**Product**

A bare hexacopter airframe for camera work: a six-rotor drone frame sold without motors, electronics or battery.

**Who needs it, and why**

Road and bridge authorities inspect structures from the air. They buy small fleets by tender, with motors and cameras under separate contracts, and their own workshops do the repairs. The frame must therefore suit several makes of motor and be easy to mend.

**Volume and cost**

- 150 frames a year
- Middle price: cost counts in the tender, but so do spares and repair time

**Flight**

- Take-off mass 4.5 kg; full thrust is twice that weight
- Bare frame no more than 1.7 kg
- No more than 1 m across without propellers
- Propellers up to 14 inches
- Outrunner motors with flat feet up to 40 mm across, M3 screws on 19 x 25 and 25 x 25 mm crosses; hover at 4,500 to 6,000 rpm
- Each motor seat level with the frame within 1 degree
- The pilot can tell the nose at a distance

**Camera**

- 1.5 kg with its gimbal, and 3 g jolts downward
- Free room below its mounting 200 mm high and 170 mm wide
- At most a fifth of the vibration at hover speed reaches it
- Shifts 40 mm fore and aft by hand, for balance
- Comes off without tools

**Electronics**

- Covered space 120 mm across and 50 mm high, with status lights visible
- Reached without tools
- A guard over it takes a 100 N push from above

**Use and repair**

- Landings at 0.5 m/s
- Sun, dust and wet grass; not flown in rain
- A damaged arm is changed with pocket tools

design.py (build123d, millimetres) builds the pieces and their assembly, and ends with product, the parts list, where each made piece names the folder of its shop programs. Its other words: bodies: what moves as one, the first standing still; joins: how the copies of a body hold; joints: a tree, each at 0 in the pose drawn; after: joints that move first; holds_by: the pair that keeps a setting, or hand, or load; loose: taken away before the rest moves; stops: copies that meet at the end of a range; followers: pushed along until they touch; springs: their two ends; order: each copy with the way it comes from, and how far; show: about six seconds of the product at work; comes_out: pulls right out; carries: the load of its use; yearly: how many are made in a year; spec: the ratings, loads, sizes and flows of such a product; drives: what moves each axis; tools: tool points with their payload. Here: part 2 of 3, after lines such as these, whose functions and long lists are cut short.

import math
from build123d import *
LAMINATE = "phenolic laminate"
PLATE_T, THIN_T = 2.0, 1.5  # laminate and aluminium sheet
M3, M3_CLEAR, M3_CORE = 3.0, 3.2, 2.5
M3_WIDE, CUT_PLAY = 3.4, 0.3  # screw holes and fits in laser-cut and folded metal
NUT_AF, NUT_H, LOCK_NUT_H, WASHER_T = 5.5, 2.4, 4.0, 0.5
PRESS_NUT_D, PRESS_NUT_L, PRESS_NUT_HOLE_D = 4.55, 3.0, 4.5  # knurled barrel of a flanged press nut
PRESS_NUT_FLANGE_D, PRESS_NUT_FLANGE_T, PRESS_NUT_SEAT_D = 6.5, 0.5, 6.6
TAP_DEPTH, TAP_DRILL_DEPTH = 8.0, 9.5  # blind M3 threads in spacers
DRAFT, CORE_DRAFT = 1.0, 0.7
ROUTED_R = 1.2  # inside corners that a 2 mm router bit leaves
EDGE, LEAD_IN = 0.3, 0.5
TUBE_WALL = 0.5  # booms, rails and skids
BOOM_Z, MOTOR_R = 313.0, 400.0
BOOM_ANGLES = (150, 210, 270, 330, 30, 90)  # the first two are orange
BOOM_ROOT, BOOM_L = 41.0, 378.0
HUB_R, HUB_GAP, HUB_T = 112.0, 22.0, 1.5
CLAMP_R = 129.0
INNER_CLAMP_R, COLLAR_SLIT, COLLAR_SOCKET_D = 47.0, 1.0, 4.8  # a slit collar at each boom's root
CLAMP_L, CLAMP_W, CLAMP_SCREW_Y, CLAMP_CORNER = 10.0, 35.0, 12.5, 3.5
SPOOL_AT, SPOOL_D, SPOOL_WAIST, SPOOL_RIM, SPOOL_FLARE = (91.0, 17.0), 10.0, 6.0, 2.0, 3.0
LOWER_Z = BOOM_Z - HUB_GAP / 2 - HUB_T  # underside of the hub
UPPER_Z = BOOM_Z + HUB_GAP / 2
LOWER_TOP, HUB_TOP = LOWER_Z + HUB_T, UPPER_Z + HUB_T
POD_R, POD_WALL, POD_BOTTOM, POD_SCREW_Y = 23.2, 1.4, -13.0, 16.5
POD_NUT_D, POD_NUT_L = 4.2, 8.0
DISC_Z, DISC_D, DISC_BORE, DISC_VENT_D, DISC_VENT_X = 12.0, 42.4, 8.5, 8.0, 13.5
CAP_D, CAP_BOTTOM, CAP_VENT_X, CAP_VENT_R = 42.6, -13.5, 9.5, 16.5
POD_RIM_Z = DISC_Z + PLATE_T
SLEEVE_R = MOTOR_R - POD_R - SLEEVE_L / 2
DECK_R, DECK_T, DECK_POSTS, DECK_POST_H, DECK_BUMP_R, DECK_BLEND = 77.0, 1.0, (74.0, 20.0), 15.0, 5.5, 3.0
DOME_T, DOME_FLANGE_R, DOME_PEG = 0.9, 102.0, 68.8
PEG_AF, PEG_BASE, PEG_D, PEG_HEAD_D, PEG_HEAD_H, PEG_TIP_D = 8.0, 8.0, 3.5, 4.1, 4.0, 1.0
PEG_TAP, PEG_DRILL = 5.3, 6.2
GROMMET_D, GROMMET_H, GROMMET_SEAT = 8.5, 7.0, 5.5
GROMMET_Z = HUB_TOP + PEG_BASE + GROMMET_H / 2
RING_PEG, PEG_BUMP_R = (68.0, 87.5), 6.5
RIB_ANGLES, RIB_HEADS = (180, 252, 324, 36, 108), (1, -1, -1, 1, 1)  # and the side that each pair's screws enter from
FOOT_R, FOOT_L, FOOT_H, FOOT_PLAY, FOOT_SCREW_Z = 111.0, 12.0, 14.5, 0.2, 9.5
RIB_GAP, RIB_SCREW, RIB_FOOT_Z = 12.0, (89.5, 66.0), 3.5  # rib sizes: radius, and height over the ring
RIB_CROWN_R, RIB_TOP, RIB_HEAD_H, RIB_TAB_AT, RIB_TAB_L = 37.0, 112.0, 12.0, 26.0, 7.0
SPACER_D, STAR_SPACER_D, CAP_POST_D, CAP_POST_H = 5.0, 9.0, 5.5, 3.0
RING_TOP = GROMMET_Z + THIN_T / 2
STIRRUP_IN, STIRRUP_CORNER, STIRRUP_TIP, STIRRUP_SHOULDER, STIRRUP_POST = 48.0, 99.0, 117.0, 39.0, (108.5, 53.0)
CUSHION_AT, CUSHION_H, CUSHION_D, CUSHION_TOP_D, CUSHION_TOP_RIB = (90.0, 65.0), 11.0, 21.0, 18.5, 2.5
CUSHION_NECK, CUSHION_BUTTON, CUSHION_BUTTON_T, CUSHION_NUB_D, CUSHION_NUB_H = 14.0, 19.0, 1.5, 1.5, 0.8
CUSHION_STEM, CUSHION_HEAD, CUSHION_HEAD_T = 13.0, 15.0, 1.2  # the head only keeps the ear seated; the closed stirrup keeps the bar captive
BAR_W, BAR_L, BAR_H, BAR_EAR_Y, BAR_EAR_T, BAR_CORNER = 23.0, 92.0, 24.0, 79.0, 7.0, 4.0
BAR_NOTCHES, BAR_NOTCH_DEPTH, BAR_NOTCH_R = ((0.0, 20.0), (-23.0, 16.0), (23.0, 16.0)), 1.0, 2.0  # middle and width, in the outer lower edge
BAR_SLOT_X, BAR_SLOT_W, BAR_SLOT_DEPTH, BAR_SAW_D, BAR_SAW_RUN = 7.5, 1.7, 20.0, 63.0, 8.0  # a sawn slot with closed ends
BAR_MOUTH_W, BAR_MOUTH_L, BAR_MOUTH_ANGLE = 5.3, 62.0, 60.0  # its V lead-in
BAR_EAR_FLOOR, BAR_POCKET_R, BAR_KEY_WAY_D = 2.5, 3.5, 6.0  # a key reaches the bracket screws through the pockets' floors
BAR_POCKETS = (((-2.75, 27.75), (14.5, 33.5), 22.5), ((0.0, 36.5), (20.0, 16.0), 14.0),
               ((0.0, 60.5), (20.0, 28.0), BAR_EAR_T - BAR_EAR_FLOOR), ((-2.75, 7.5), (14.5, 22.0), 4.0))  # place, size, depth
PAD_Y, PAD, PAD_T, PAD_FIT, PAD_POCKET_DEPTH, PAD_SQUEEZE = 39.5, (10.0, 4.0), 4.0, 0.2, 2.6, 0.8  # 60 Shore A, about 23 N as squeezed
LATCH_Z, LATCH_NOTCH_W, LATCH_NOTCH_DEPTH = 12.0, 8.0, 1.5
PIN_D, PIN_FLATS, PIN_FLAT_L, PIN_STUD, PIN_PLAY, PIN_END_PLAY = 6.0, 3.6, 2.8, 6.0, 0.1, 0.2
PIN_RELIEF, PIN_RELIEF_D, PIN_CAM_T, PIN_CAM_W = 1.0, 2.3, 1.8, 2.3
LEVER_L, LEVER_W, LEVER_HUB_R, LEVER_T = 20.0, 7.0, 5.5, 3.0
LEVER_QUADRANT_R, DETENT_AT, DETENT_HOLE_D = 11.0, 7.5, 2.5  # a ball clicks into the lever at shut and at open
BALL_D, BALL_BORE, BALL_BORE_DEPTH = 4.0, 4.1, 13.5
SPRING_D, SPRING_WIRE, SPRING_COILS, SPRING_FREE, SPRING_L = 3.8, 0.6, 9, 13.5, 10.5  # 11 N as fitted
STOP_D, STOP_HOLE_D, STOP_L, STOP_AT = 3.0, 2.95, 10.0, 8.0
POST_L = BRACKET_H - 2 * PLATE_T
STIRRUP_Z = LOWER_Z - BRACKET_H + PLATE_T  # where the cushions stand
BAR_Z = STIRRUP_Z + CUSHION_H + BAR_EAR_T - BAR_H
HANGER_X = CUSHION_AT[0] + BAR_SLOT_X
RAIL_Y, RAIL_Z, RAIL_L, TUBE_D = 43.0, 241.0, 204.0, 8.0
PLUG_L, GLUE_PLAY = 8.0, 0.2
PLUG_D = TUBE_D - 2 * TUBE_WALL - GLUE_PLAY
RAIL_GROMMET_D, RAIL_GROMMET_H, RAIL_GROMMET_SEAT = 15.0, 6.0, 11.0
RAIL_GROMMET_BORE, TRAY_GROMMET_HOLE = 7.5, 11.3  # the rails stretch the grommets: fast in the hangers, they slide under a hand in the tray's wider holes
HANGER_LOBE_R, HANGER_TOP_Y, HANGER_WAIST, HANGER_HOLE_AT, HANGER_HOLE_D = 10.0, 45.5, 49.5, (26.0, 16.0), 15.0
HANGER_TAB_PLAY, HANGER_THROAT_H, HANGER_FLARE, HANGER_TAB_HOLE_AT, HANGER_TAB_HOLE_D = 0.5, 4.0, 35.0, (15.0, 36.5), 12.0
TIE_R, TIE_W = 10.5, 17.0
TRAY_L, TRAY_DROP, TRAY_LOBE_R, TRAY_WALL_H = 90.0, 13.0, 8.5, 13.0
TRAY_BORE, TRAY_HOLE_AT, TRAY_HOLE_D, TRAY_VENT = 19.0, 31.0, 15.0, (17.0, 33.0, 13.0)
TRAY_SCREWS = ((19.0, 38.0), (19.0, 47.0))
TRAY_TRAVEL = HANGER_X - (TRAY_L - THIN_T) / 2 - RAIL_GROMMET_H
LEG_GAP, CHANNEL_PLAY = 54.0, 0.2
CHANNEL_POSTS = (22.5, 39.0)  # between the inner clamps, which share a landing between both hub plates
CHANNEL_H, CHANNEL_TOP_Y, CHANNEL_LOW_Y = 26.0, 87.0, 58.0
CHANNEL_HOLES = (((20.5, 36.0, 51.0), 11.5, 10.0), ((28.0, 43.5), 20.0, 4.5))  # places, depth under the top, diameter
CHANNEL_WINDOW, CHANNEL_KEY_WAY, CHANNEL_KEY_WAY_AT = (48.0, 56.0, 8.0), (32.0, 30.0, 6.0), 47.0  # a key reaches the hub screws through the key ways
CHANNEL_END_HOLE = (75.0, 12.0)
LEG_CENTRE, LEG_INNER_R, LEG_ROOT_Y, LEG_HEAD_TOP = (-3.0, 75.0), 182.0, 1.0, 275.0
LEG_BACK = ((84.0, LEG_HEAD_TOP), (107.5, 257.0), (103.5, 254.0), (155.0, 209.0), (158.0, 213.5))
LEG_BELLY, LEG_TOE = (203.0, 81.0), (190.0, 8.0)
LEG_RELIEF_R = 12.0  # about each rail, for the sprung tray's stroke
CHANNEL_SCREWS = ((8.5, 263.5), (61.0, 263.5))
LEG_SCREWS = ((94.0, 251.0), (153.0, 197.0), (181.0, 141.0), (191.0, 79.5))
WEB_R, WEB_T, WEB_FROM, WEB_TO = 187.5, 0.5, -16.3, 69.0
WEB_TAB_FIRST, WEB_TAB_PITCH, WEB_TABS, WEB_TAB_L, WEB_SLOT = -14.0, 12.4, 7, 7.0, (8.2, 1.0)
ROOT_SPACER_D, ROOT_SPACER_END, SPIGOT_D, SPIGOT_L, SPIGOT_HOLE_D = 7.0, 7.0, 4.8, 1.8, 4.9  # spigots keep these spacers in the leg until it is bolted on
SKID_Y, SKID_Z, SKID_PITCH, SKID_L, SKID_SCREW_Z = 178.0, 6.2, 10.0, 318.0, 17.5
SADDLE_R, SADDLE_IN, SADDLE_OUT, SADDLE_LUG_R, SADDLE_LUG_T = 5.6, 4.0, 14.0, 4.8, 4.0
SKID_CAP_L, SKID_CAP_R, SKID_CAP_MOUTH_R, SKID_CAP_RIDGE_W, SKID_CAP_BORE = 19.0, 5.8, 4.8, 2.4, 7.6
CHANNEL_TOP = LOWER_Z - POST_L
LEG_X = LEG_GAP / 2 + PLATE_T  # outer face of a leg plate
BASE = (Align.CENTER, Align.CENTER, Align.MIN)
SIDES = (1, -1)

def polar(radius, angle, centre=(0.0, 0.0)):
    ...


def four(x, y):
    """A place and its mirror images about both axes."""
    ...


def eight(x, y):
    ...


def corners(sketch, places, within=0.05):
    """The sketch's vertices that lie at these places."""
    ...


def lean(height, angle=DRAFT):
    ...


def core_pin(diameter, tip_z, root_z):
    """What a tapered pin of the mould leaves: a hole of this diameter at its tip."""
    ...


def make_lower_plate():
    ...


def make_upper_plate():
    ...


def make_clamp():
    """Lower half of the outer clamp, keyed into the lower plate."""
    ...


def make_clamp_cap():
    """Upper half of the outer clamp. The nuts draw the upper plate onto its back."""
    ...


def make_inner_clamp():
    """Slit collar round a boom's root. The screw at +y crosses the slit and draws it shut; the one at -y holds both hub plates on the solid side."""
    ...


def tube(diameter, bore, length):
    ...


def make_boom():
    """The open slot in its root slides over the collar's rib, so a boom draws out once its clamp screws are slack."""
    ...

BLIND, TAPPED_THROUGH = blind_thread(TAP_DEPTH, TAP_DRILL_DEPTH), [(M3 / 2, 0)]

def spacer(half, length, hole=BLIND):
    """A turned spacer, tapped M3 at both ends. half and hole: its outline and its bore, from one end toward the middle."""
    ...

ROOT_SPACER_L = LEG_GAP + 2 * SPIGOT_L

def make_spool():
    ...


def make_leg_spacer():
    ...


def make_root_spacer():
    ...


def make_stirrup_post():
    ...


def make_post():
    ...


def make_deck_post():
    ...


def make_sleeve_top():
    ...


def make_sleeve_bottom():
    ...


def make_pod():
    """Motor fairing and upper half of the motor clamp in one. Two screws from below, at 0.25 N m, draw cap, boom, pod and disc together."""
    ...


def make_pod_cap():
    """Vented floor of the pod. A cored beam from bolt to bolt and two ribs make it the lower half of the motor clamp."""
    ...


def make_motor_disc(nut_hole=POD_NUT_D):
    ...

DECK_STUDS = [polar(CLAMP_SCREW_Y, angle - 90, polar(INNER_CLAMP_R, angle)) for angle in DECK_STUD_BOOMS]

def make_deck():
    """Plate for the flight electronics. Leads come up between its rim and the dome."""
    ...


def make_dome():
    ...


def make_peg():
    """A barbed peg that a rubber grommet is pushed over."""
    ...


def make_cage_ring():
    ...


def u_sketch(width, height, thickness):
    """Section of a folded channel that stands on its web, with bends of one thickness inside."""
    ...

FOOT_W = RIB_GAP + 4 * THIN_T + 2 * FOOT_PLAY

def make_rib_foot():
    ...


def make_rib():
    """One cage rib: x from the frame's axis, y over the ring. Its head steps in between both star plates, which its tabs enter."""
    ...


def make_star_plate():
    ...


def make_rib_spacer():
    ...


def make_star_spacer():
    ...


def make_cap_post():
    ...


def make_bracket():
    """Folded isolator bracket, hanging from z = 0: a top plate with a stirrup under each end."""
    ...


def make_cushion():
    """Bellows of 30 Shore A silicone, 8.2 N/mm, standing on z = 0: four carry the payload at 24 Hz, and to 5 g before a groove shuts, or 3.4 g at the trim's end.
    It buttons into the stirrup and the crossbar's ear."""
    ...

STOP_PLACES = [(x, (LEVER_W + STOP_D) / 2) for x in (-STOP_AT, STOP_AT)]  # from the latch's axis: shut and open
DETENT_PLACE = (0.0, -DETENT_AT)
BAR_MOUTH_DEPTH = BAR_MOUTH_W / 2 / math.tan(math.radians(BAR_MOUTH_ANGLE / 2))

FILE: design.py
def make_crossbar():
    """Sprung bar with an ear at each end, a slot for the hanger's tab, and the latch's bore. Its outer face is +x."""
    with BuildPart() as mouth:
        with BuildSketch(Plane.XZ):
            Polygon((-BAR_MOUTH_W / 2, 0), (BAR_MOUTH_W / 2, 0), (0, BAR_MOUTH_DEPTH), align=None)
        extrude(amount=BAR_MOUTH_L / 2, both=True)
        with GridLocations(0, BAR_MOUTH_L, 1, 2):
            Cone(BAR_MOUTH_W / 2, 0, BAR_MOUTH_DEPTH, align=BASE)
    with BuildPart() as bar:
        with BuildSketch(Plane.XY.offset(BAR_H)):
            RectangleRounded(BAR_W, 2 * BAR_EAR_Y, BAR_CORNER)
            with GridLocations(0, 2 * CUSHION_AT[1], 1, 2):
                Circle(CUSHION_STEM / 2, mode=Mode.SUBTRACT)
        extrude(amount=-BAR_EAR_T)
        Box(BAR_W, BAR_L, BAR_H - BAR_EAR_T, align=BASE)
        for (x, y), size, depth in BAR_POCKETS:
            with BuildSketch(Plane.XY.offset(BAR_H)):
                with Locations(*[(x, s * y) for s in SIDES]):
                    RectangleRounded(*size, BAR_POCKET_R)
            extrude(amount=-depth, mode=Mode.SUBTRACT)
        with Locations(*[(SPOOL_AT[0] - CUSHION_AT[0], s * SPOOL_AT[1]) for s in SIDES]):
            Hole(BAR_KEY_WAY_D / 2)
        with BuildSketch(Plane.YZ.offset(BAR_SLOT_X)):
            with Locations((0, BAR_SLOT_DEPTH - BAR_SAW_D / 2)):
                SlotCenterToCenter(BAR_SAW_RUN, BAR_SAW_D)
        extrude(amount=BAR_SLOT_W / 2, both=True, mode=Mode.SUBTRACT)
        with Locations((BAR_SLOT_X, 0)):
            add(mouth.part, mode=Mode.SUBTRACT)
        with BuildSketch():
            for middle, width in BAR_NOTCHES:
                with Locations((BAR_W / 2, middle)):
                    RectangleRounded(BAR_W - 2 * BAR_SLOT_X, width, BAR_NOTCH_R)
        extrude(amount=BAR_NOTCH_DEPTH, mode=Mode.SUBTRACT)
        with BuildSketch():
            with Locations((BAR_SLOT_X, PAD_Y)):
                SlotOverall(*PAD, rotation=90)
        extrude(amount=PAD_POCKET_DEPTH, mode=Mode.SUBTRACT)
        with BuildSketch(Plane.YZ.offset(BAR_W / 2)):
            with Locations((0, BAR_H)):
                SlotCenterToCenter(2 * (BAR_H - LATCH_Z), LATCH_NOTCH_W, rotation=90)
        extrude(amount=-LATCH_NOTCH_DEPTH, mode=Mode.SUBTRACT)
        with Locations(Plane((-BAR_W / 2, 0, LATCH_Z), x_dir=(0, -1, 0), z_dir=(-1, 0, 0))):
            CounterSinkHole((PIN_D + PIN_PLAY) / 2, (PIN_D + PIN_PLAY) / 2 + LEAD_IN, counter_sink_angle=90)
            with Locations(*STOP_PLACES):
                Hole(STOP_HOLE_D / 2, STOP_L - LEVER_T)
            with Locations(DETENT_PLACE):
                Hole(BALL_BORE / 2, BALL_BORE_DEPTH)
    return bar.part


def make_latch_pad():
    """Rubber that bears on one shoulder of the hanger, and so keeps the other shoulder on the bar and the hook on the cam."""
    with BuildPart() as pad:
        with BuildSketch():
            SlotOverall(*[size + PAD_FIT for size in PAD], rotation=90)
        extrude(amount=PAD_T)
    return pad.part


PIN_L = BAR_W - LATCH_NOTCH_DEPTH + PIN_END_PLAY + PIN_FLAT_L
PIN_CAM_Z = PIN_L / 2 - (BAR_W / 2 - LATCH_NOTCH_DEPTH - BAR_SLOT_X)
PIN_CAM_Y = PIN_D / 2 - PIN_CAM_T


def make_latch_pin():
    """Quarter-turn pin with flats for the lever. A groove leaves a cam that passes the hanger's throat on edge, and whose round nose lifts the hook."""
    with BuildPart() as pin:
        Cylinder(PIN_D / 2, PIN_L)
        chamfer(pin.edges().filter_by(GeomType.CIRCLE), EDGE)
        Cylinder(PIN_RELIEF_D / 2, PIN_L + 2 * PIN_RELIEF)
        with Locations(*[(0, 0, s * (PIN_L + PIN_RELIEF + PIN_STUD) / 2) for s in SIDES]):
            Cylinder(M3 / 2, PIN_STUD - PIN_RELIEF)
        chamfer([e for z in (0, -1) for e in pin.edges().group_by(Axis.Z)[z]], EDGE)
        with Locations(*[(0, s * (PIN_FLATS + PIN_D) / 2, (PIN_FLAT_L - PIN_L) / 2) for s in SIDES]):
            Box(PIN_D, PIN_D, PIN_FLAT_L, mode=Mode.SUBTRACT)
        with BuildSketch(Plane.XY.offset(PIN_CAM_Z)):
            Rectangle(2 * PIN_D, 2 * PIN_D)
            with Locations((0, PIN_CAM_Y)):
                Rectangle(PIN_D, PIN_D, align=(Align.MAX, Align.MIN), mode=Mode.SUBTRACT)
                Circle(PIN_CAM_T, mode=Mode.SUBTRACT)
                Rectangle(PIN_D, PIN_D, align=(Align.CENTER, Align.MAX))
        extrude(amount=PIN_CAM_W / 2, both=True, mode=Mode.SUBTRACT)
    return pin.part


def make_latch_spring():
    return tube(SPRING_D, SPRING_D - 2 * SPRING_WIRE, SPRING_L)


def make_latch_lever():
    with BuildPart() as lever:
        with BuildSketch(mode=Mode.PRIVATE) as bore:
            Circle((PIN_D + CUT_PLAY) / 2)
            Rectangle(2 * PIN_D, PIN_FLATS + CUT_PLAY, mode=Mode.INTERSECT)
        with BuildSketch() as outline:
            Circle(LEVER_QUADRANT_R)
            with Locations((LEVER_W / 2, LEVER_W / 2)):
                Rectangle(LEVER_L, LEVER_L, align=Align.MAX, mode=Mode.INTERSECT)
            fillet(outline.vertices().sort_by(Axis.X)[0], 1)
            Circle(LEVER_HUB_R)
            with Locations((0, (LEVER_W / 2 - LEVER_L) / 2)):
                SlotCenterToCenter(LEVER_L - LEVER_W / 2, LEVER_W, rotation=90)
            add(bore.sketch, mode=Mode.SUBTRACT)
            with Locations(DETENT_PLACE, DETENT_PLACE[::-1]):
                Circle(DETENT_HOLE_D / 2, mode=Mode.SUBTRACT)
        extrude(amount=LEVER_T)
    return lever.part


def make_hanger():
    """Plate that hangs both rails from a crossbar, about the rails' level. Its arched tab finds the slot, and has a hook with a flared throat."""
    shoulder, latch = BAR_Z - RAIL_Z, BAR_Z + LATCH_Z - RAIL_Z
    relief, throat = PAD_T - PAD_POCKET_DEPTH - PAD_SQUEEZE, PIN_CAM_T + 2 * CUT_PLAY
    flare = lean(LATCH_Z, HANGER_FLARE)
    with BuildPart() as hanger:
        with BuildSketch():
            with Locations((0, shoulder + BAR_SLOT_DEPTH - BAR_SAW_D / 2)):
                SlotCenterToCenter(BAR_SAW_RUN, BAR_SAW_D - 2 * HANGER_TAB_PLAY)
            Rectangle(2 * HANGER_WAIST, 2 * (shoulder - relief), mode=Mode.SUBTRACT)
            Polygon((-HANGER_WAIST, 0), (HANGER_WAIST, 0), (HANGER_TOP_Y, shoulder - relief), (0, shoulder - relief), (0, shoulder), (-HANGER_TOP_Y, shoulder), align=None)
            SlotCenterToCenter(2 * RAIL_Y, 2 * HANGER_LOBE_R)
            with Locations((0, latch - CUT_PLAY / 2)):
                Circle((PIN_D + CUT_PLAY) / 2, mode=Mode.SUBTRACT)
            with Locations((-PIN_CAM_Y - PIN_CAM_T / 2, latch)):
                side = [(throat / 2, 0), (throat / 2, HANGER_THROAT_H), (throat / 2 + flare, HANGER_THROAT_H + LATCH_Z)]
                Polygon(*side, *[(-x, y) for x, y in side[::-1]], align=None, mode=Mode.SUBTRACT)
            for (x, y), diameter in ((HANGER_HOLE_AT, HANGER_HOLE_D), (HANGER_TAB_HOLE_AT, HANGER_TAB_HOLE_D)):
                with Locations((x, y), (-x, y)):
                    Circle(diameter / 2, mode=Mode.SUBTRACT)
            with GridLocations(2 * RAIL_Y, 0, 2, 1):
                Circle(RAIL_GROMMET_SEAT / 2, mode=Mode.SUBTRACT)
        extrude(amount=THIN_T)
    return hanger.part


def make_rail():
    return tube(TUBE_D, TUBE_D - 2 * TUBE_WALL, RAIL_L)


def make_rail_plug():
    return spacer([(PLUG_D / 2, 0)], PLUG_L, TAPPED_THROUGH)


def make_rail_tie():
    with BuildPart() as tie:
        with BuildSketch() as outline:
            Rectangle(2 * RAIL_Y, TIE_W)
            with GridLocations(2 * RAIL_Y, 0, 2, 1):
                Circle(TIE_R)
            fillet([v for v in outline.vertices() if abs(abs(v.Y) - TIE_W / 2) < 1e-3], 12)
            with GridLocations(2 * RAIL_Y, 0, 2, 1):
                Circle(M3_CLEAR / 2, mode=Mode.SUBTRACT)
        extrude(amount=THIN_T)
    return tie.part


def make_tray():
    """Folded carrier for the gimbal, standing on z = 0."""
    half_w = RAIL_Y + TRAY_LOBE_R
    with BuildPart() as tray:
        extrude(u_sketch(TRAY_L, TRAY_DROP + TRAY_LOBE_R + 1, THIN_T), half_w, both=True)
        with BuildSketch(Plane.YZ) as wall:
            Rectangle(2 * half_w, TRAY_WALL_H, align=(Align.CENTER, Align.MIN))
            with Locations(*[(s * RAIL_Y, TRAY_DROP) for s in SIDES]):
                Circle(TRAY_LOBE_R)
            fillet(corners(wall, four(RAIL_Y - TRAY_LOBE_R, TRAY_WALL_H)), 4)
            with Locations(*[(s * RAIL_Y, TRAY_DROP) for s in SIDES]):
                Circle(TRAY_GROMMET_HOLE / 2, mode=Mode.SUBTRACT)
        extrude(amount=TRAY_L, both=True, mode=Mode.INTERSECT)
        with BuildSketch() as vents:
            near, far, half = TRAY_VENT
            with PolarLocations(0, 4):
                Polygon((near, -half), (far, 0), (near, half), align=None)
            fillet(vents.vertices(), 1)
        extrude(amount=THIN_T, mode=Mode.SUBTRACT)
        Hole(TRAY_BORE / 2)
        with Locations(*four(TRAY_HOLE_AT, TRAY_HOLE_AT)):
            Hole(TRAY_HOLE_D / 2)
        with Locations(*[p for place in TRAY_SCREWS for p in four(*place)]):
            Hole(M3_WIDE / 2)
    return tray.part


# Legs and skids

CHANNEL_W = 2 * (LEG_X + CHANNEL_PLAY + THIN_T)


def make_leg_channel():
    """Folded beam that both legs are bolted into, lying on its web."""
    with BuildPart() as channel:
        extrude(u_sketch(CHANNEL_W, CHANNEL_H, THIN_T), CHANNEL_TOP_Y, both=True)
        with BuildSketch(Plane.YZ) as cheek:
            side = [(CHANNEL_TOP_Y, 0), (CHANNEL_TOP_Y, 2 * THIN_T), (CHANNEL_LOW_Y, CHANNEL_H)]
            Polygon(*side, *[(-y, z) for y, z in side[::-1]], align=None)
            fillet(corners(cheek, four(CHANNEL_LOW_Y, CHANNEL_H)), 3)
            for places, depth, diameter in CHANNEL_HOLES:
                with Locations(*[(s * y, depth) for y in places for s in SIDES]):
                    Circle(diameter / 2, mode=Mode.SUBTRACT)
            with Locations(*[(s * y, CHANNEL_TOP - z) for y, z in CHANNEL_SCREWS for s in SIDES]):
                Circle(M3_WIDE / 2, mode=Mode.SUBTRACT)
        extrude(amount=CHANNEL_W, both=True, mode=Mode.INTERSECT)
        with Locations(*four(*CHANNEL_POSTS)):
            Hole(M3_WIDE / 2)
        with BuildSketch():
            RectangleRounded(*CHANNEL_WINDOW)
            with GridLocations(0, 2 * CHANNEL_KEY_WAY_AT, 1, 2):
                RectangleRounded(*CHANNEL_KEY_WAY)
        extrude(amount=THIN_T, mode=Mode.SUBTRACT)
        with GridLocations(0, 2 * CHANNEL_END_HOLE[0], 1, 2):
            Hole(CHANNEL_END_HOLE[1] / 2)
    return channel.part


WEB_TAB_ANGLES = [WEB_TAB_FIRST + k * WEB_TAB_PITCH for k in range(WEB_TABS)]
LEG_SPACERS = (*LEG_SCREWS, (SKID_Y, SKID_SCREW_Z))


def make_leg_plate():
    """Bowed side of a leg: x across the frame, y over the floor. Its foot straddles the skid saddle; its slots bear on either face of the web in turn."""
    head_z, heel_z = CHANNEL_TOP - CHANNEL_H, SKID_Z + SADDLE_R - 1
    top, heel = (polar(LEG_INNER_R, math.degrees(math.asin((z - LEG_CENTRE[1]) / LEG_INNER_R)), LEG_CENTRE) for z in (head_z, heel_z))
    with BuildPart() as plate:
        with BuildSketch() as outline:
            with BuildLine():
                Polyline(top, (LEG_ROOT_Y, head_z), (LEG_ROOT_Y, LEG_HEAD_TOP), *LEG_BACK)
                ThreePointArc(LEG_BACK[-1], LEG_BELLY, LEG_TOE)
                Polyline(LEG_TOE, (SKID_Y + SKID_PITCH / 2, LEG_TOE[1]), (SKID_Y + SKID_PITCH / 2, heel_z), heel)
                ThreePointArc(heel, polar(LEG_INNER_R, 0, LEG_CENTRE), top)
            make_face()
            fillet(corners(outline, LEG_BACK[1:]), ROUTED_R)
            with Locations((SKID_Y, SKID_Z)):
                SlotCenterToCenter(SKID_PITCH, 2 * SADDLE_R, mode=Mode.SUBTRACT)
            with Locations((RAIL_Y, RAIL_Z)):
                Circle(LEG_RELIEF_R, mode=Mode.SUBTRACT)
            with Locations(*LEG_SPACERS):
                Circle(M3_CLEAR / 2, mode=Mode.SUBTRACT)
            with Locations(*CHANNEL_SCREWS):
                Circle(SPIGOT_HOLE_D / 2, mode=Mode.SUBTRACT)
            for k, angle in enumerate(WEB_TAB_ANGLES):
                with Locations(polar(WEB_R + (-1) ** k * (WEB_SLOT[1] - WEB_T) / 2, angle, LEG_CENTRE)):
                    SlotOverall(*WEB_SLOT, rotation=angle + 90, mode=Mode.SUBTRACT)
        extrude(amount=PLATE_T)
    return plate.part


def make_leg_web():
    """Thin sheet, curved about z, whose tabs enter the slots of both leg plates."""
    half_tab = math.degrees(WEB_TAB_L / 2 / WEB_R)
    with BuildPart() as web:
        for start, end, width in [(WEB_FROM, WEB_TO, LEG_GAP - CUT_PLAY), *[(a - half_tab, a + half_tab, 2 * LEG_X - CUT_PLAY) for a in WEB_TAB_ANGLES]]:
            with BuildSketch(Plane.XZ.rotated((0, 0, start))):
                with Locations((WEB_R, 0)):
                    Rectangle(WEB_T, width)
            revolve(axis=Axis.Z, revolution_arc=end - start)
    return web.part


def make_skid_tube():
    return tube(TUBE_D, TUBE_D - 2 * TUBE_WALL, SKID_L)


def make_skid_saddle():
    """Twin socket along z, with a lug that lies on the leg plate's outer face at z = 0."""
    lug_y, pins = SKID_SCREW_Z - SKID_Z, [core_pin(TUBE_D + GLUE_PLAY, 0, z) for z in (SADDLE_OUT, -SADDLE_IN)]
    with BuildPart() as socket:
        with BuildSketch(Plane.XZ):
            Polygon((0, -SADDLE_IN), (SADDLE_R - lean(SADDLE_IN), -SADDLE_IN), (SADDLE_R, 0), (SADDLE_R - lean(SADDLE_OUT), SADDLE_OUT), (0, SADDLE_OUT), align=None)
        revolve(axis=Axis.Z)
    with BuildPart() as saddle:
        with PolarLocations(SKID_PITCH / 2, 2):
            add(socket.part)
        with BuildSketch():
            with Locations((0, lug_y)):
                Circle(SADDLE_LUG_R)
            Polygon((-SKID_PITCH * 0.7, 0), (SKID_PITCH * 0.7, 0), (SADDLE_LUG_R - 0.1, lug_y), (0.1 - SADDLE_LUG_R, lug_y), align=None)
        extrude(amount=SADDLE_LUG_T, taper=DRAFT)
        with GridLocations(SKID_PITCH, 0, 2, 1):
            add(pins, mode=Mode.SUBTRACT)
        with Locations((0, lug_y)):
            Hole(M3_CLEAR / 2)
    return saddle.part


def make_skid_cap():
    """Rubber toe with two round noses and a ridge round their root. The tubes enter from -z and end at z = 0."""
    with BuildPart() as toe:
        with BuildSketch(Plane.XZ):
            with BuildLine():
                Polyline((0, SKID_CAP_R), (0, -SKID_CAP_L), (SKID_CAP_MOUTH_R, -SKID_CAP_L), (SKID_CAP_R, 0))
                RadiusArc((SKID_CAP_R, 0), (0, SKID_CAP_R), -SKID_CAP_R)
            make_face()
            with Locations((SKID_Z - SKID_CAP_RIDGE_W / 2, 0)):
                Circle(SKID_CAP_RIDGE_W / 2)
        revolve(axis=Axis.Z)
    with BuildPart() as cap:
        with PolarLocations(SKID_PITCH / 2, 2):
            add(toe.part)
        with BuildSketch():
            Rectangle(SKID_PITCH, SKID_CAP_R)
        extrude(amount=-SKID_CAP_L, taper=DRAFT)
        with BuildSketch():
            with GridLocations(SKID_PITCH, 0, 2, 1):
                Circle(SKID_CAP_BORE / 2)
        extrude(amount=-SKID_CAP_L, mode=Mode.SUBTRACT)
    return cap.part


# Standard parts

def make_cap_screw(length):
    with BuildPart() as screw:
        Cylinder(2.75, 3, align=BASE)
        chamfer(screw.edges().sort_by(Axis.Z)[-1], 0.25)
        with BuildSketch(Plane.XY.offset(3)):
            RegularPolygon(1.25, 6, major_radius=False)
        extrude(amount=-1.6, mode=Mode.SUBTRACT)
        with Locations((0, 0, -length)):
            Cylinder(M3 / 2, length, align=BASE)
    return screw.part


def make_button_screw(length):
    with BuildPart() as screw:
        with BuildSketch(Plane.XZ):
            with BuildLine():
                Polyline((1.2, 1.65), (0, 1.65), (0, -length), (M3 / 2, -length), (M3 / 2, 0), (2.85, 0), (2.85, 0.25))
                RadiusArc((2.85, 0.25), (1.2, 1.65), -3.2)
            make_face()
        revolve(axis=Axis.Z)
        with BuildSketch(Plane.XY.offset(1.65)):
            RegularPolygon(1, 6, major_radius=False)
        extrude(amount=-1, mode=Mode.SUBTRACT)
    return screw.part


def make_pan_screw(length):
    with BuildPart() as screw:
        with BuildSketch(Plane.XZ):
            with BuildLine():
                Polyline((0, 2.4), (0, -length), (M3 / 2, -length), (M3 / 2, 0), (2.8, 0), (2.8, 1.5))
                TangentArc((0, 2.4), (2.8, 1.5), tangent=(1, 0))
            make_face()
        revolve(axis=Axis.Z)
        with BuildSketch(Plane.XY.offset(2.4)):
            with PolarLocations(0, 2, angular_range=180):
                Rectangle(3, 0.7)
        extrude(amount=-1.4, mode=Mode.SUBTRACT)
    return screw.part


def make_lock_nut():
    with BuildPart() as nut:
        with BuildSketch():
            RegularPolygon(NUT_AF / 2, 6, major_radius=False)
        extrude(amount=NUT_H)
        Cylinder(2.6, LOCK_NUT_H, align=BASE)
        Hole(M3 / 2)
    return nut.part


def make_press_nut():
    """Its flange bears at z = 0."""
    with BuildPart() as nut:
        Cylinder(PRESS_NUT_FLANGE_D / 2, PRESS_NUT_FLANGE_T, align=BASE)
        with Locations((0, 0, -PRESS_NUT_L)):
            Cylinder(PRESS_NUT_D / 2, PRESS_NUT_L, align=BASE)
        chamfer(nut.edges().sort_by(Axis.Z)[0], EDGE)
        Hole(M3 / 2)
    return nut.part


def make_pod_nut():
    """A self-clinching standoff, tapped through. Its hexagon head sinks flush into the sheet at z = 0 and is not drawn"""
    return tube(POD_NUT_D, M3, POD_NUT_L)


def make_ball():
    with BuildPart() as ball:
        Sphere(BALL_D / 2)
    return ball.part


def make_stop_pin():
    with BuildPart() as pin:
        Cylinder(STOP_D / 2, STOP_L, align=BASE)
        chamfer(pin.edges().filter_by(GeomType.CIRCLE), 0.2)
    return pin.part


def make_grommet(diameter, height, seat, bore, panel):
    with BuildPart() as grommet:
        Cylinder(diameter / 2, height)
        fillet(grommet.edges().filter_by(GeomType.CIRCLE), (height - panel) / 2 - 0.8)
        Cylinder(diameter, panel, mode=Mode.SUBTRACT)
        Cylinder(seat / 2, panel)
        Hole(bore / 2)
    return grommet.part


# Places

FLIP = Rot(180, 0, 0)
ALONG_X = Location(Plane.YZ)  # a piece's x, y and z along the frame's y, z and x
ALONG_Y = Location(Plane.XZ)  # a piece's x and y along the frame's x and z

BOOMS = [Pos(0, 0, BOOM_Z) * Rot(0, 0, a) for a in BOOM_ANGLES]
PODS = [boom * Pos(MOTOR_R, 0, 0) for boom in BOOMS]
SLEEVES = [boom * Pos(SLEEVE_R, 0, 0) for boom in BOOMS]
CLAMPS = [boom * Pos(r, 0, 0) for r in (CLAMP_R, INNER_CLAMP_R) for boom in BOOMS]
CLAMP_SCREWS = [clamp * Pos(0, s * CLAMP_SCREW_Y, 0) for clamp in CLAMPS for s in SIDES]
HUB_SCREWS = [at for at in CLAMP_SCREWS[12:] if all(math.dist(tuple(at.position)[:2], stud) > M3 for stud in DECK_STUDS)]
DECK_PLACES = eight(*DECK_POSTS) + DECK_STUDS
POD_SCREWS = [pod * Pos(0, s * POD_SCREW_Y, 0) for pod in PODS for s in SIDES]
PEGS = four(DOME_PEG, DOME_PEG) + four(*RING_PEG)
RIBS = [Pos(0, 0, RING_TOP) * Rot(0, 0, a) * ALONG_Y for a in RIB_ANGLES]
FEET = [Pos(*polar(FOOT_R, a), RING_TOP) * Rot(0, 0, a + 90) for a in RIB_ANGLES]
RIB_BOLTS = [(rib * Pos(*place) * Rot(90 + 90 * side, 0, 0), half) for place, half in ((RIB_SCREW, RIB_GAP / 2 + THIN_T), ((FOOT_R, FOOT_SCREW_Z), FOOT_W / 2))
             for rib, side in zip(RIBS, RIB_HEADS)]
STAR_Z = (RING_TOP + RIB_TOP - RIB_HEAD_H - THIN_T, RING_TOP + RIB_TOP)
ENDS = [Rot(0, 0, 180), Rot(0, 0, 0)]  # nose, tail
LATCHES = [end * Pos(CUSHION_AT[0] - BAR_W / 2, 0, BAR_Z + LATCH_Z) * ALONG_X for end in ENDS]  # on the bar's inner face, z outward
PIN_START, LEVER_START = -PIN_FLAT_L - PIN_END_PLAY, -LEVER_T - PIN_END_PLAY
BALL_Z, SPRING_Z = math.sqrt(BALL_D ** 2 - DETENT_HOLE_D ** 2) / 2 - PIN_END_PLAY, BALL_BORE_DEPTH - SPRING_L
DETENTS = [latch * Pos(*DETENT_PLACE) for latch in LATCHES]
RAIL_ENDS = [end * Pos(RAIL_L / 2, s * RAIL_Y, RAIL_Z) * ALONG_X for end in ENDS for s in SIDES]
LEGS = [Rot(0, 0, 180) * ALONG_X, ALONG_X]  # left, right
FACES = [Pos(0, 0, 0), Rot(0, 180, 0)]  # toward either end of a leg's spacer or skid
SKIDS = [leg * Pos(SKID_Y, SKID_Z) for leg in LEGS]


def leg_screws(places, grip):
    """Where screws bear on both faces of both legs."""
    return [leg * Pos(*place) * face * Pos(0, 0, LEG_X + grip) for leg in LEGS for face in FACES for place in places]


if __name__ == "__main__":
    clamp, inner_clamp, clamp_cap, boom = make_clamp(), make_inner_clamp(), make_clamp_cap(), make_boom()
    pod, pod_cap, disc, sleeve_top, sleeve_bottom = make_pod(), make_pod_cap(), make_motor_disc(), make_sleeve_top(), make_sleeve_bottom()
    spool, peg, deck_post, post, stirrup_post = make_spool(), make_peg(), make_deck_post(), make_post(), make_stirrup_post()
    foot, rib, rib_spacer, star = make_rib_foot(), make_rib(), make_rib_spacer(), make_star_plate()
    bracket, cushion, bar, pin, lever = make_bracket(), make_cushion(), make_crossbar(), make_latch_pin(), make_latch_lever()
    pad, spring, ball, root_spacer = make_latch_pad(), make_latch_spring(), make_ball(), make_root_spacer()
    hanger, rail, plug, tie = make_hanger(), make_rail(), make_rail_plug(), make_rail_tie()
    leg_plate, web, leg_spacer, skid, saddle, skid_cap = make_leg_plate(), make_leg_web(), make_leg_spacer(), make_skid_tube(), make_skid_saddle(), make_skid_cap()
    screw = {length: make_cap_screw(length) for length in (6, 8, 12, 20, 25, 30)}
    pan, button = make_pan_screw(6), {length: make_button_screw(length) for length in (6, 10)}
    press_nut, pod_nut, lock_nut, washer, stop_pin = make_press_nut(), make_pod_nut(), make_lock_nut(), tube(7, M3_CLEAR, WASHER_T), make_stop_pin()
    dome_grommet, ring_grommet = (make_grommet(GROMMET_D, GROMMET_H, GROMMET_SEAT, PEG_D, panel) for panel in (DOME_T, THIN_T))
    rail_grommet = make_grommet(RAIL_GROMMET_D, RAIL_GROMMET_H, RAIL_GROMMET_SEAT, RAIL_GROMMET_BORE, THIN_T)
    notch = BAR_W - LATCH_NOTCH_DEPTH

    assembly = Compound(children=[
        Pos(0, 0, LOWER_Z) * make_lower_plate(),  # Lower plate-1
        Pos(0, 0, UPPER_Z) * make_upper_plate(),  # Upper plate-1
        *[at * FLIP * clamp for at in CLAMPS[:6]],  # Clamp
        *[at * inner_clamp for at in CLAMPS[6:]],  # Inner clamp
        *[at * clamp_cap for at in CLAMPS[:6]],  # Clamp cap
        *[at * Pos(0, 0, LOWER_Z - BOOM_Z) * FLIP * screw[30] for at in CLAMP_SCREWS[:12]],  # Clamp screw
        *[at * Pos(0, 0, LOWER_Z - BOOM_Z) * FLIP * screw[25] for at in HUB_SCREWS],  # Hub screw
        *[Pos(*p, LOWER_Z) * FLIP * screw[30] for p in DECK_STUDS],  # Long hub screw
        *[at * Pos(0, 0, HUB_TOP - BOOM_Z - PRESS_NUT_FLANGE_T) * press_nut for at in CLAMP_SCREWS[:12]],  # Clamp nut
        *[at * Pos(0, 0, HUB_TOP - BOOM_Z - PRESS_NUT_FLANGE_T) * press_nut for at in CLAMP_SCREWS[12:]],  # Hub nut
        *[Pos(*p, LOWER_TOP) * spool for p in four(*SPOOL_AT)],  # Spool
        *[Pos(*p, HUB_TOP) * screw[6] for p in four(*SPOOL_AT)],  # Spool screw
        *[at * Pos(BOOM_ROOT, 0, 0) * ALONG_X * boom for at in BOOMS],  # Boom
        *[at * sleeve_top for at in SLEEVES[:2]],  # Nose sleeve top
        *[at * FLIP * sleeve_bottom for at in SLEEVES[:2]],  # Nose sleeve bottom
        *[at * sleeve_top for at in SLEEVES[2:]],  # Sleeve top
        *[at * FLIP * sleeve_bottom for at in SLEEVES[2:]],  # Sleeve bottom
        *[at * pod for at in PODS[:2]],  # Nose pod
        *[at * pod_cap for at in PODS[:2]],  # Nose pod cap
        *[at * pod for at in PODS[2:]],  # Pod
        *[at * pod_cap for at in PODS[2:]],  # Pod cap
        *[at * Pos(0, 0, DISC_Z) * disc for at in PODS],  # Motor disc
        *[at * Pos(0, 0, CAP_BOTTOM) * FLIP * screw[25] for at in POD_SCREWS],  # Pod screw
        *[at * Pos(0, 0, POD_RIM_Z) * FLIP * pod_nut for at in POD_SCREWS],  # Pod nut
        *[Pos(*p, HUB_TOP) * deck_post for p in DECK_PLACES],  # Deck post
        *[Pos(*p, UPPER_Z) * FLIP * pan for p in eight(*DECK_POSTS)],  # Deck post screw
        Pos(0, 0, HUB_TOP + DECK_POST_H) * make_deck(),  # Deck-1
        *[Pos(*p, HUB_TOP + DECK_POST_H + DECK_T) * pan for p in DECK_PLACES],  # Deck screw
        *[Pos(*p, HUB_TOP) * peg for p in PEGS],  # Peg
        *[Pos(*p, UPPER_Z) * FLIP * button[6] for p in PEGS],  # Peg screw
        Pos(0, 0, GROMMET_Z - DOME_T / 2) * make_dome(),  # Dome-1
        *[Pos(*p, GROMMET_Z) * dome_grommet for p in PEGS[:4]],  # Dome grommet
        Pos(0, 0, RING_TOP - THIN_T) * make_cage_ring(),  # Cage ring-1
        *[Pos(*p, GROMMET_Z) * ring_grommet for p in PEGS[4:]],  # Ring grommet
        *[at * foot for at in FEET],  # Rib foot
        *[at * Pos(0, 0, THIN_T) * screw[8] for at in FEET],  # Foot screw
        *[at * Pos(0, 0, -THIN_T) * FLIP * lock_nut for at in FEET],  # Foot nut
        *[at * Pos(0, 0, z) * rib for at in RIBS for z in (RIB_GAP / 2, -RIB_GAP / 2 - THIN_T)],  # Rib
        *[at * Pos(0, 0, -RIB_GAP / 2) * rib_spacer for at, _ in RIB_BOLTS],  # Rib spacer
        *[at * Pos(0, 0, half) * screw[20] for at, half in RIB_BOLTS[:5]],  # Rib screw
        *[at * Pos(0, 0, half) * screw[25] for at, half in RIB_BOLTS[5:]],  # Rib foot screw
        *[at * Pos(0, 0, -half) * FLIP * lock_nut for at, half in RIB_BOLTS],  # Rib nut
        *[Pos(0, 0, z) * star for z in STAR_Z],  # Star plate
        Pos(0, 0, STAR_Z[0] + THIN_T) * make_star_spacer(),  # Star spacer-1
        Pos(0, 0, STAR_Z[1] + THIN_T) * make_cap_post(),  # Cap post-1
        Pos(0, 0, STAR_Z[1] + THIN_T + CAP_POST_H) * screw[25],  # Star screw-1
        Pos(0, 0, STAR_Z[0]) * FLIP * lock_nut,  # Star nut-1
        *[end * Pos(0, 0, LOWER_Z) * bracket for end in ENDS],  # Bracket
        *[Pos(*p, LOWER_Z - PLATE_T) * FLIP * button[10] for p in four(*SPOOL_AT)],  # Bracket screw
        *[Pos(*p, STIRRUP_Z) * stirrup_post for p in four(*STIRRUP_POST)],  # Stirrup post
        *[Pos(*p, LOWER_TOP) * press_nut for p in four(*STIRRUP_POST)],  # Stirrup nut
        *[Pos(*p, STIRRUP_Z - PLATE_T) * FLIP * screw[30] for p in four(*STIRRUP_POST)],  # Stirrup screw
        *[end * Pos(CUSHION_AT[0], s * CUSHION_AT[1], STIRRUP_Z) * cushion for end in ENDS for s in SIDES],  # Cushion
        *[end * Pos(CUSHION_AT[0], 0, BAR_Z) * bar for end in ENDS],  # Crossbar
        *[at * Pos(*p, -LEVER_T) * stop_pin for at in LATCHES for p in STOP_PLACES],  # Stop pin
        *[at * Pos(0, 0, PIN_START + PIN_L / 2) * pin for at in LATCHES],  # Latch pin
        *[at * Pos(0, 0, LEVER_START) * lever for at in LATCHES],  # Latch lever
        *[at * Pos(0, 0, LEVER_START) * FLIP * lock_nut for at in LATCHES],  # Lever nut
        *[at * Pos(0, 0, notch) * washer for at in LATCHES],  # Latch washer
        *[at * Pos(0, 0, notch + WASHER_T) * lock_nut for at in LATCHES],  # Latch nut
        *[at * Pos(0, 0, SPRING_Z) * spring for at in DETENTS],  # Latch spring
        *[at * Pos(0, 0, BALL_Z) * ball for at in DETENTS],  # Latch ball
        *[end * Pos(HANGER_X, PAD_Y, BAR_Z + PAD_POCKET_DEPTH - PAD_T) * pad for end in ENDS],  # Latch pad
        *[end * Pos(HANGER_X - THIN_T / 2, 0, RAIL_Z) * ALONG_X * hanger for end in ENDS],  # Hanger
        *[at * Pos(0, 0, HANGER_X - RAIL_L / 2) * rail_grommet for at in RAIL_ENDS],  # Hanger grommet
        *[at * FLIP * rail for at in RAIL_ENDS[:2]],  # Rail
        *[at * FLIP * plug for at in RAIL_ENDS],  # Rail plug
        *[end * Pos(RAIL_L / 2, 0, RAIL_Z) * ALONG_X * tie for end in ENDS],  # Rail tie
        *[at * Pos(0, 0, THIN_T) * screw[6] for at in RAIL_ENDS],  # Tie screw
        Pos(0, 0, RAIL_Z - TRAY_DROP) * make_tray(),  # Tray-1
        *[at * Pos(0, 0, (TRAY_L - THIN_T - RAIL_L) / 2) * rail_grommet for at in RAIL_ENDS],  # Tray grommet
        *[Pos(*p, CHANNEL_TOP) * post for p in four(*CHANNEL_POSTS)],  # Channel post
        *[Pos(*p, LOWER_TOP) * button[6] for p in four(*CHANNEL_POSTS)],  # Post top screw
        Pos(0, 0, CHANNEL_TOP) * FLIP * make_leg_channel(),  # Leg channel-1
        *[Pos(*p, CHANNEL_TOP - THIN_T) * FLIP * button[6] for p in four(*CHANNEL_POSTS)],  # Channel screw
        *[leg * Pos(0, 0, z) * leg_plate for leg in LEGS for z in (LEG_GAP / 2, -LEG_X)],  # Leg plate
        *[leg * Pos(*LEG_CENTRE) * web for leg in LEGS],  # Leg web
        *[leg * Pos(*p, -LEG_GAP / 2) * leg_spacer for leg in LEGS for p in LEG_SPACERS],  # Leg spacer
        *[leg * Pos(*p, -ROOT_SPACER_L / 2) * root_spacer for leg in LEGS for p in CHANNEL_SCREWS],  # Root spacer
        *[at * screw[8] for at in leg_screws(CHANNEL_SCREWS, CHANNEL_PLAY + THIN_T)],  # Leg root screw
        *[at * screw[8] for at in leg_screws(LEG_SCREWS, 0)],  # Leg screw
        *[at * screw[12] for at in leg_screws(LEG_SPACERS[-1:], SADDLE_LUG_T)],  # Saddle screw
        *[at * face * Pos(0, 0, LEG_X) * saddle for at in SKIDS for face in FACES],  # Skid saddle
        *[at * Pos(s * SKID_PITCH / 2, 0, -SKID_L / 2) * skid for at in SKIDS for s in SIDES],  # Skid tube
        *[at * face * Pos(0, 0, SKID_L / 2) * skid_cap for at in SKIDS for face in FACES],  # Skid cap
    ])


# Product

CARBON, BLACK, ORANGE, BLACK_METAL, TITANIUM = "#1e1e20 plastic", "#2b2b2d plastic", "#f5781e plastic", "#232325 anodised aluminium", "#b5a994 anodised aluminium"
ALLOY, HARD_ALLOY, SHEET_ALLOY = "aluminium 6061-T6", "aluminium 7075-T6", "aluminium 5052-H32"
UP, DOWN = [0, 0, 1], [0, 0, -1]
BLACK_TUBE = "#1e1e20 anodised aluminium"


def made(folder, material, finish, *threads, **more):
    return {"folder": folder, "material": material, "finish": finish, **({"threads": list(threads)} if threads else {}), **more}


def thread(start, end, male=False):
    return {"male": male, "d": M3, "pitch": 0.5, "from": [0, 0, start], "to": [0, 0, end]}


def tapped_ends(length):
    return thread(0, TAP_DEPTH), thread(length, length - TAP_DEPTH)


def standard(name, finish="blackened steel"):
    return {"bought": name, "finish": finish}


def rubber_grommet(sizes, grams):
    return {"bought": f"rubber grommet {sizes}", "material": "rubber EPDM", "finish": "black rubber", "grams": grams}


def copies(name, last, first=1):
    return [f"{name}-{k}" for k in range(first, last + 1)]


def put(names, way=None, travel=40):
    step = {"put": [names] if isinstance(names, str) else names}
    return {**step, "from": list(way), "travel": travel} if way else step


def arm(name, k):
    """The copy of a coloured piece on boom k."""
    return f"Nose {name.lower()}-{k}" if k <= 2 else f"{name}-{k - 2}"


def outward(angle):
    return [*polar(1, angle), 0]


def end_way(k):
    """Toward the nose for the first of a pair, toward the tail for the second."""
    return [2 * k - 3, 0, 0]


def leg_steps(k):
    """Leg k, built aside. Its first plate and screws face the nose on the left leg, the tail on the right; the spacers are fast on it before the second goes on."""
    first, second = end_way(k), end_way(3 - k)

    def fasten(j, way):
        return [put(copies("Leg screw", 4 * j, 4 * j - 3), way), put(f"Skid saddle-{j}", way), put(f"Saddle screw-{j}", way)]

    steps = [put(f"Leg plate-{2 * k - 1}"), put(copies("Leg spacer", 5 * k, 5 * k - 4), second, 70), *fasten(2 * k - 1, first),
             put([f"Leg web-{k}", *copies("Root spacer", 2 * k, 2 * k - 1)], second, 70), put(f"Leg plate-{2 * k}", second), *fasten(2 * k, second),
             put(copies("Skid tube", 2 * k, 2 * k - 1), first, 230), put(f"Skid cap-{2 * k - 1}", first), put(f"Skid cap-{2 * k}", second)]
    return [{"group": f"leg {k}", "steps": steps}, put(f"@leg {k}", DOWN),
            put(copies("Leg root screw", 4 * k - 2, 4 * k - 3), first, 20), put(copies("Leg root screw", 4 * k, 4 * k - 1), second, 20)]


def isolator_steps(k):
    """Isolator k, built on the bench with its hanger and latch, where a driver reaches both latch nuts."""
    inside, outside = end_way(3 - k), end_way(k)
    hanger = [put(f"Hanger-{k}"), put(copies("Hanger grommet", 2 * k, 2 * k - 1), outside, 15)]
    bar = [put(f"Crossbar-{k}"), put(copies("Stop pin", 2 * k, 2 * k - 1), inside, 15), put(f"Latch pad-{k}", DOWN, 10), put(copies("Cushion", 2 * k, 2 * k - 1), DOWN, 20),
           put(f"@hanger {k}", DOWN, 30), *[put(f"Latch {name}-{k}", inside) for name in ("pin", "spring", "ball", "lever")], put(f"Lever nut-{k}", inside, 15),
           *[put(f"Latch {name}-{k}", outside, 20) for name in ("washer", "nut")]]
    hang = {"put": [f"@crossbar {k}"], "path": [[0, 0, PLATE_T + CUSHION_BUTTON_T], [60 * outside[0], 0, 0]]}
    return [{"group": f"hanger {k}", "steps": hanger}, {"group": f"crossbar {k}", "steps": bar}, {"group": f"isolator {k}", "steps": [put(f"Bracket-{k}"), hang]}]


def rib_side(k, end):
    """Toward the heads (1) or the nuts (-1) of rib pair k."""
    return outward(RIB_ANGLES[k - 1] + 90 * end * RIB_HEADS[k - 1])


def rib_steps(k):
    side = outward(RIB_ANGLES[k - 1] - 90)
    steps = [put(f"Rib-{2 * k}"), put(f"Rib spacer-{k}", side), put(f"Rib-{2 * k - 1}", side), put(f"Rib screw-{k}", rib_side(k, 1)), put(f"Rib nut-{k}", rib_side(k, -1))]
    return {"group": f"rib pair {k}", "steps": steps}


def foot_steps(k):
    return [put(f"Rib spacer-{k + 5}", outward(RIB_ANGLES[k - 1]), 20), put(f"Rib foot screw-{k}", rib_side(k, 1), 30), put(f"Rib nut-{k + 5}", rib_side(k, -1), 15)]


def rail_end_steps(k):
    return [put(f"@isolator {k}", end_way(k), 30), put(f"Rail tie-{k}", end_way(k), 15), put(copies("Tie screw", 2 * k, 2 * k - 1), end_way(k), 20)]


def on_detent(k, z):
    return list((DETENTS[k - 1] * Pos(0, 0, z)).position)


ARMS, PAIR, RIB_PAIRS = range(1, 7), (1, 2), range(1, 6)
CAGE = ["Cage ring-1", "Star spacer-1", "Cap post-1", "Star screw-1", "Star nut-1", *copies("Star plate", 2), *copies("Ring grommet", 4),
        *[c for name in ("Rib foot", "Foot screw", "Foot nut", "Rib screw", "Rib foot screw") for c in copies(name, 5)],
        *[c for name in ("Rib", "Rib spacer", "Rib nut") for c in copies(name, 10)]]
GEAR_RAIL = [*[c for name in ("Hanger", "Rail", "Rail tie") for c in copies(name, 2)], *[c for name in ("Hanger grommet", "Rail plug", "Tie screw") for c in copies(name, 4)]]
LATCH_NAMES, DETENT_NAMES = ("front latch", "rear latch"), ("front detent", "rear detent")
CUSHION_TRAVEL = 2.4  # the upper groove is still open
DETENT_TRAVEL = BALL_D / 2 - PIN_END_PLAY - BALL_Z
RAIL_DROP = BAR_SLOT_DEPTH + 3  # the hangers' tabs are out of their slots

# The frame is sold without motors, speed controllers, battery and wiring, so it has no drives or cables.
# Their ways are there: pod nose duct, hollow boom, hub bore, and the gap round the deck.
# Every steel screw that ends in tapped metal or a press nut gets thread locker, kept off the plastics.
# The boom clamps and collars are tightened to 0.4 N m; the deck's nylon screws finger tight.
# Booms and pods are tightened with the six motor discs levelled on a flat jig, within the play of their ribs and pips.
product = {
    "name": "Hexacopter camera airframe",
    "yearly": 150,
    "pieces": {
        "Lower plate": made("lower_plate", LAMINATE, CARBON),
        "Upper plate": made("upper_plate", LAMINATE, CARBON),
        "Clamp": made("clamp", "PA6-GF30", BLACK),
        "Inner clamp": made("inner_clamp", "PA6-GF30", BLACK),
        "Clamp cap": made("clamp_cap", "PA6-GF30", BLACK),
        "Spool": made("spool", ALLOY, TITANIUM, *tapped_ends(HUB_GAP)),
        "Boom": made("boom", HARD_ALLOY, BLACK_TUBE),
        "Nose sleeve top": made("sleeve_top", "ASA", ORANGE),
        "Nose sleeve bottom": made("sleeve_bottom", "ASA", ORANGE),
        "Sleeve top": made("sleeve_top", "ASA", BLACK),
        "Sleeve bottom": made("sleeve_bottom", "ASA", BLACK),
        "Nose pod": made("pod", "PA6-GF30", ORANGE),
        "Nose pod cap": made("pod_cap", "PA6-GF30", ORANGE),
        "Pod": made("pod", "PA6-GF30", BLACK),
        "Pod cap": made("pod_cap", "PA6-GF30", BLACK),
        "Motor disc": made("motor_disc", ALLOY, "#d6cdbb anodised aluminium"),
        "Deck post": made("deck_post", ALLOY, BLACK_METAL, thread(0, DECK_POST_H)),
        "Deck": made("deck", LAMINATE, CARBON),
        "Peg": made("peg", ALLOY, TITANIUM, thread(0, PEG_TAP)),
        "Dome": made("dome", "PETG", "clear"),
        "Cage ring": made("cage_ring", HARD_ALLOY, TITANIUM),
        "Rib foot": made("rib_foot", SHEET_ALLOY, BLACK_METAL),
        "Rib": made("rib", LAMINATE, CARBON),
        "Rib spacer": made("rib_spacer", ALLOY, BLACK_METAL),
        "Star plate": made("star_plate", LAMINATE, CARBON),
        "Star spacer": made("star_spacer", ALLOY, BLACK_METAL),
        "Cap post": made("cap_post", ALLOY, BLACK_METAL),
        "Bracket": made("bracket", SHEET_ALLOY, "#d6982f anodised aluminium"),
        "Stirrup post": made("stirrup_post", ALLOY, BLACK_METAL),
        "Cushion": made("cushion", "silicone", "#e0393e plastic"),
        "Crossbar": made("crossbar", "acetal (POM)", "white plastic"),
        "Latch pin": made("latch_pin", "stainless steel 303", "stainless steel",
                          *[thread(s * (PIN_L / 2 + PIN_STUD), s * (PIN_L / 2 + PIN_RELIEF), male=True) for s in SIDES]),
        "Latch lever": made("latch_lever", ALLOY, "#b3202a anodised aluminium"),
        "Latch spring": made("latch_spring", "stainless steel 304", "stainless steel"),
        "Latch pad": made("latch_pad", "rubber EPDM", "black rubber"),
        "Hanger": made("hanger", ALLOY, BLACK_METAL),
        "Rail": made("rail", HARD_ALLOY, BLACK_TUBE),
        "Rail plug": made("rail_plug", ALLOY, BLACK_METAL, thread(0, PLUG_L)),
        "Rail tie": made("rail_tie", LAMINATE, CARBON),
        "Tray": made("tray", SHEET_ALLOY, BLACK_METAL),
        "Channel post": made("post", ALLOY, BLACK_METAL, *tapped_ends(POST_L)),
        "Leg channel": made("leg_channel", SHEET_ALLOY, BLACK_METAL),
        "Leg plate": made("leg_plate", LAMINATE, CARBON),
        "Leg web": made("leg_web", "PC", CARBON),
        "Leg spacer": made("leg_spacer", ALLOY, TITANIUM, *tapped_ends(LEG_GAP)),
        "Root spacer": made("root_spacer", ALLOY, TITANIUM, *tapped_ends(ROOT_SPACER_L)),
        "Skid saddle": made("skid_saddle", "PA6-GF30", BLACK),
        "Skid tube": made("skid_tube", HARD_ALLOY, BLACK_TUBE),
        "Skid cap": made("skid_cap", "TPE", "black rubber"),
        "Dome grommet": rubber_grommet("3.5 x 5.5 x 0.8", 0.3),  # its groove is drawn as the flange spreads it
        "Ring grommet": rubber_grommet("3.5 x 5.5 x 1.5", 0.3),
        "Hanger grommet": rubber_grommet("7.5 x 11 x 1.5", 0.7),
        "Tray grommet": rubber_grommet("7.5 x 11 x 1.5", 0.7),
        **{name: standard("ISO4762 M3x6") for name in ("Spool screw", "Tie screw")},
        **{name: standard("ISO7380 M3x6") for name in ("Peg screw", "Post top screw", "Channel screw")},
        **{name: standard("ISO4762 M3x8") for name in ("Foot screw", "Leg screw", "Leg root screw")},
        **{name: standard("ISO4762 M3x25") for name in ("Hub screw", "Pod screw", "Rib foot screw", "Star screw")},
        **{name: standard("ISO10511 M3") for name in ("Foot nut", "Rib nut", "Star nut")},
        **{name: standard("ISO10511 M3", "stainless steel") for name in ("Lever nut", "Latch nut")},
        **{name: {"bought": "flanged knurled press nut M3 x 3.5 for a 4.5 hole", "material": "free-cutting steel 11SMnPb30", "finish": "blackened steel", "grams": 0.3,
                  "threads": [thread(-PRESS_NUT_L, PRESS_NUT_FLANGE_T)]} for name in ("Clamp nut", "Hub nut", "Stirrup nut")},
        **{name: {**standard("ISO7045 M3x6", "black plastic"), "material": "PA6"} for name in ("Deck screw", "Deck post screw")},
        "Saddle screw": standard("ISO4762 M3x12"),
        "Rib screw": standard("ISO4762 M3x20"),
        **{name: standard("ISO4762 M3x30") for name in ("Clamp screw", "Long hub screw")},
        "Stirrup screw": standard("ISO4762 M3x30", "stainless steel"),
        "Pod nut": standard("STANDOFF M3x8", "stainless steel"),
        "Bracket screw": standard("ISO7380 M3x10"),
        "Latch washer": standard("ISO7089 M3", "stainless steel"),
        "Latch ball": standard("BALL 4", "stainless steel"),
        # Three ridges, 0.2 over size, bite into the acetal; the pin is drawn plain
        "Stop pin": {"bought": "grooved pin ISO 8740 3 x 10", "material": "stainless steel 303", "finish": "stainless steel", "grams": 0.55},
    },
    "bodies": {
        "frame": ["Lower plate-1"],
        "crossbars": [*copies("Crossbar", 2), *copies("Stop pin", 4), *copies("Latch pad", 2), *copies("Latch spring", 2)],
        **{name: [f"{piece}-{k}" for piece in ("Latch pin", "Latch lever", "Lever nut", "Latch washer", "Latch nut")] for k, name in zip(PAIR, LATCH_NAMES)},
        **{name: [f"Latch ball-{k}"] for k, name in zip(PAIR, DETENT_NAMES)},
        "gear rail": GEAR_RAIL,
        "tray": ["Tray-1", *copies("Tray grommet", 4)],
        "cage": CAGE,
        "dome": ["Dome-1", *copies("Dome grommet", 4)],
    },
    "joins": [
        *[[f"{name}-{k}", f"Boom-{k}", "clamp"] for k in ARMS for name in ("Inner clamp", "Clamp", "Clamp cap")],
        *[[arm(name, k), f"Boom-{k}", "clamp"] for k in ARMS for name in ("Pod", "Pod cap")],
        *[[nut, piece, "press"] for k, nut in enumerate(copies("Clamp nut", 12)) for piece in ("Upper plate-1", f"Clamp cap-{k // 2 + 1}")],
        *[[nut, "Upper plate-1", "press"] for nut in copies("Hub nut", 12)],
        *[[nut, "Lower plate-1", "press"] for nut in copies("Stirrup nut", 4)],
        *[[nut, f"Motor disc-{k // 2 + 1}", "press"] for k, nut in enumerate(copies("Pod nut", 12))],
        *[[arm("Sleeve top", k), arm("Sleeve bottom", k), "snap"] for k in ARMS],
        # The cushions are buttoned through their holes
        *[[f"Cushion-{k}", f"Bracket-{(k + 1) // 2}", "snap"] for k in range(1, 5)],
        *[[f"Stop pin-{k}", f"Crossbar-{(k + 1) // 2}", "press"] for k in range(1, 5)],
        *[[f"Latch pad-{k}", f"Crossbar-{k}", "press"] for k in PAIR],
        *[[f"Rail plug-{k}", f"Rail-{rail}", "glue"] for k, rail in enumerate((1, 2, 2, 1), 1)],
        *[[f"Hanger grommet-{k}", f"Rail-{rail}", "press"] for k, rail in enumerate((1, 2, 2, 1), 1)],
        *[[f"Skid tube-{2 * k - a}", f"{name}-{2 * k - b}", how] for name, how in (("Skid saddle", "glue"), ("Skid cap", "press")) for k in PAIR for a in (0, 1) for b in (0, 1)],
    ],
    "joints": [
        # The cushions give every way; only their upright stroke is a joint
        {"name": "suspension", "type": "slide", "on": "frame", "moves": "crossbars", "at": [0, 0, BAR_Z], "axis": UP, "range": [-CUSHION_TRAVEL, CUSHION_TRAVEL],
         "holds_by": ["Cushion-1", "Crossbar-1"]},
        *[{"name": name, "type": "hinge", "on": "crossbars", "moves": name, "at": [end_way(k)[0] * CUSHION_AT[0], 0, BAR_Z + LATCH_Z], "axis": end_way(k),
           "range": [0, 90], "holds_by": [f"Latch ball-{k}", f"Latch lever-{k}"]} for k, name in zip(PAIR, LATCH_NAMES)],
        *[{"name": name, "type": "slide", "on": "crossbars", "moves": name, "at": on_detent(k, BALL_Z), "axis": end_way(k), "range": [0, DETENT_TRAVEL]}
          for k, name in zip(PAIR, DETENT_NAMES)],
        # The pins hold the rail only while they are shut; once they are turned it drops into the hand
        {"name": "rail release", "type": "slide", "on": "crossbars", "moves": "gear rail", "at": [0, 0, BAR_Z], "axis": DOWN, "range": [0, RAIL_DROP],
         "comes_out": True, "after": {name: 90 for name in LATCH_NAMES}, "holds_by": ["Latch pin-1", "Hanger-1"]},
        {"name": "tray trim", "type": "slide", "on": "gear rail", "moves": "tray", "at": [0, 0, RAIL_Z], "axis": [1, 0, 0], "range": [-TRAY_TRAVEL, TRAY_TRAVEL],
         "holds_by": ["Tray grommet-1", "Rail-1"]},
        {"name": "cage lift", "type": "slide", "on": "frame", "moves": "cage", "at": [0, 0, RING_TOP], "axis": UP, "range": [0, 130], "loose": True,
         "holds_by": ["Ring grommet-1", "Peg-5"]},
        {"name": "dome lift", "type": "slide", "on": "frame", "moves": "dome", "at": [0, 0, GROMMET_Z], "axis": UP, "range": [0, 60], "loose": True,
         "after": {"cage lift": 130}, "holds_by": ["Dome grommet-1", "Peg-1"]},
    ],
    "stops": [
        *[{"joint": name, "at": angle, "between": [f"Latch lever-{k}", f"Stop pin-{2 * k - j}"]} for k, name in zip(PAIR, LATCH_NAMES) for angle, j in ((0, 1), (90, 0))],
        {"joint": "tray trim", "at": -TRAY_TRAVEL, "between": ["Tray grommet-1", "Hanger grommet-1"]},
        {"joint": "tray trim", "at": TRAY_TRAVEL, "between": ["Tray grommet-3", "Hanger grommet-3"]},
    ],
    "followers": [{"joint": name, "between": [f"Latch ball-{k}", f"Latch lever-{k}"], "toward": -1} for k, name in zip(PAIR, DETENT_NAMES)],
    "springs": [{"copy": f"Latch spring-{k}", "from": ["crossbars", on_detent(k, BALL_BORE_DEPTH)], "to": [name, on_detent(k, SPRING_Z)]} for k, name in zip(PAIR, DETENT_NAMES)],
    "drives": [],
    "order": [
        put("Lower plate-1"), put(copies("Stirrup nut", 4), UP), put(copies("Channel post", 4), DOWN), put(copies("Post top screw", 4), UP),
        put(copies("Clamp", 6) + copies("Inner clamp", 6), UP),
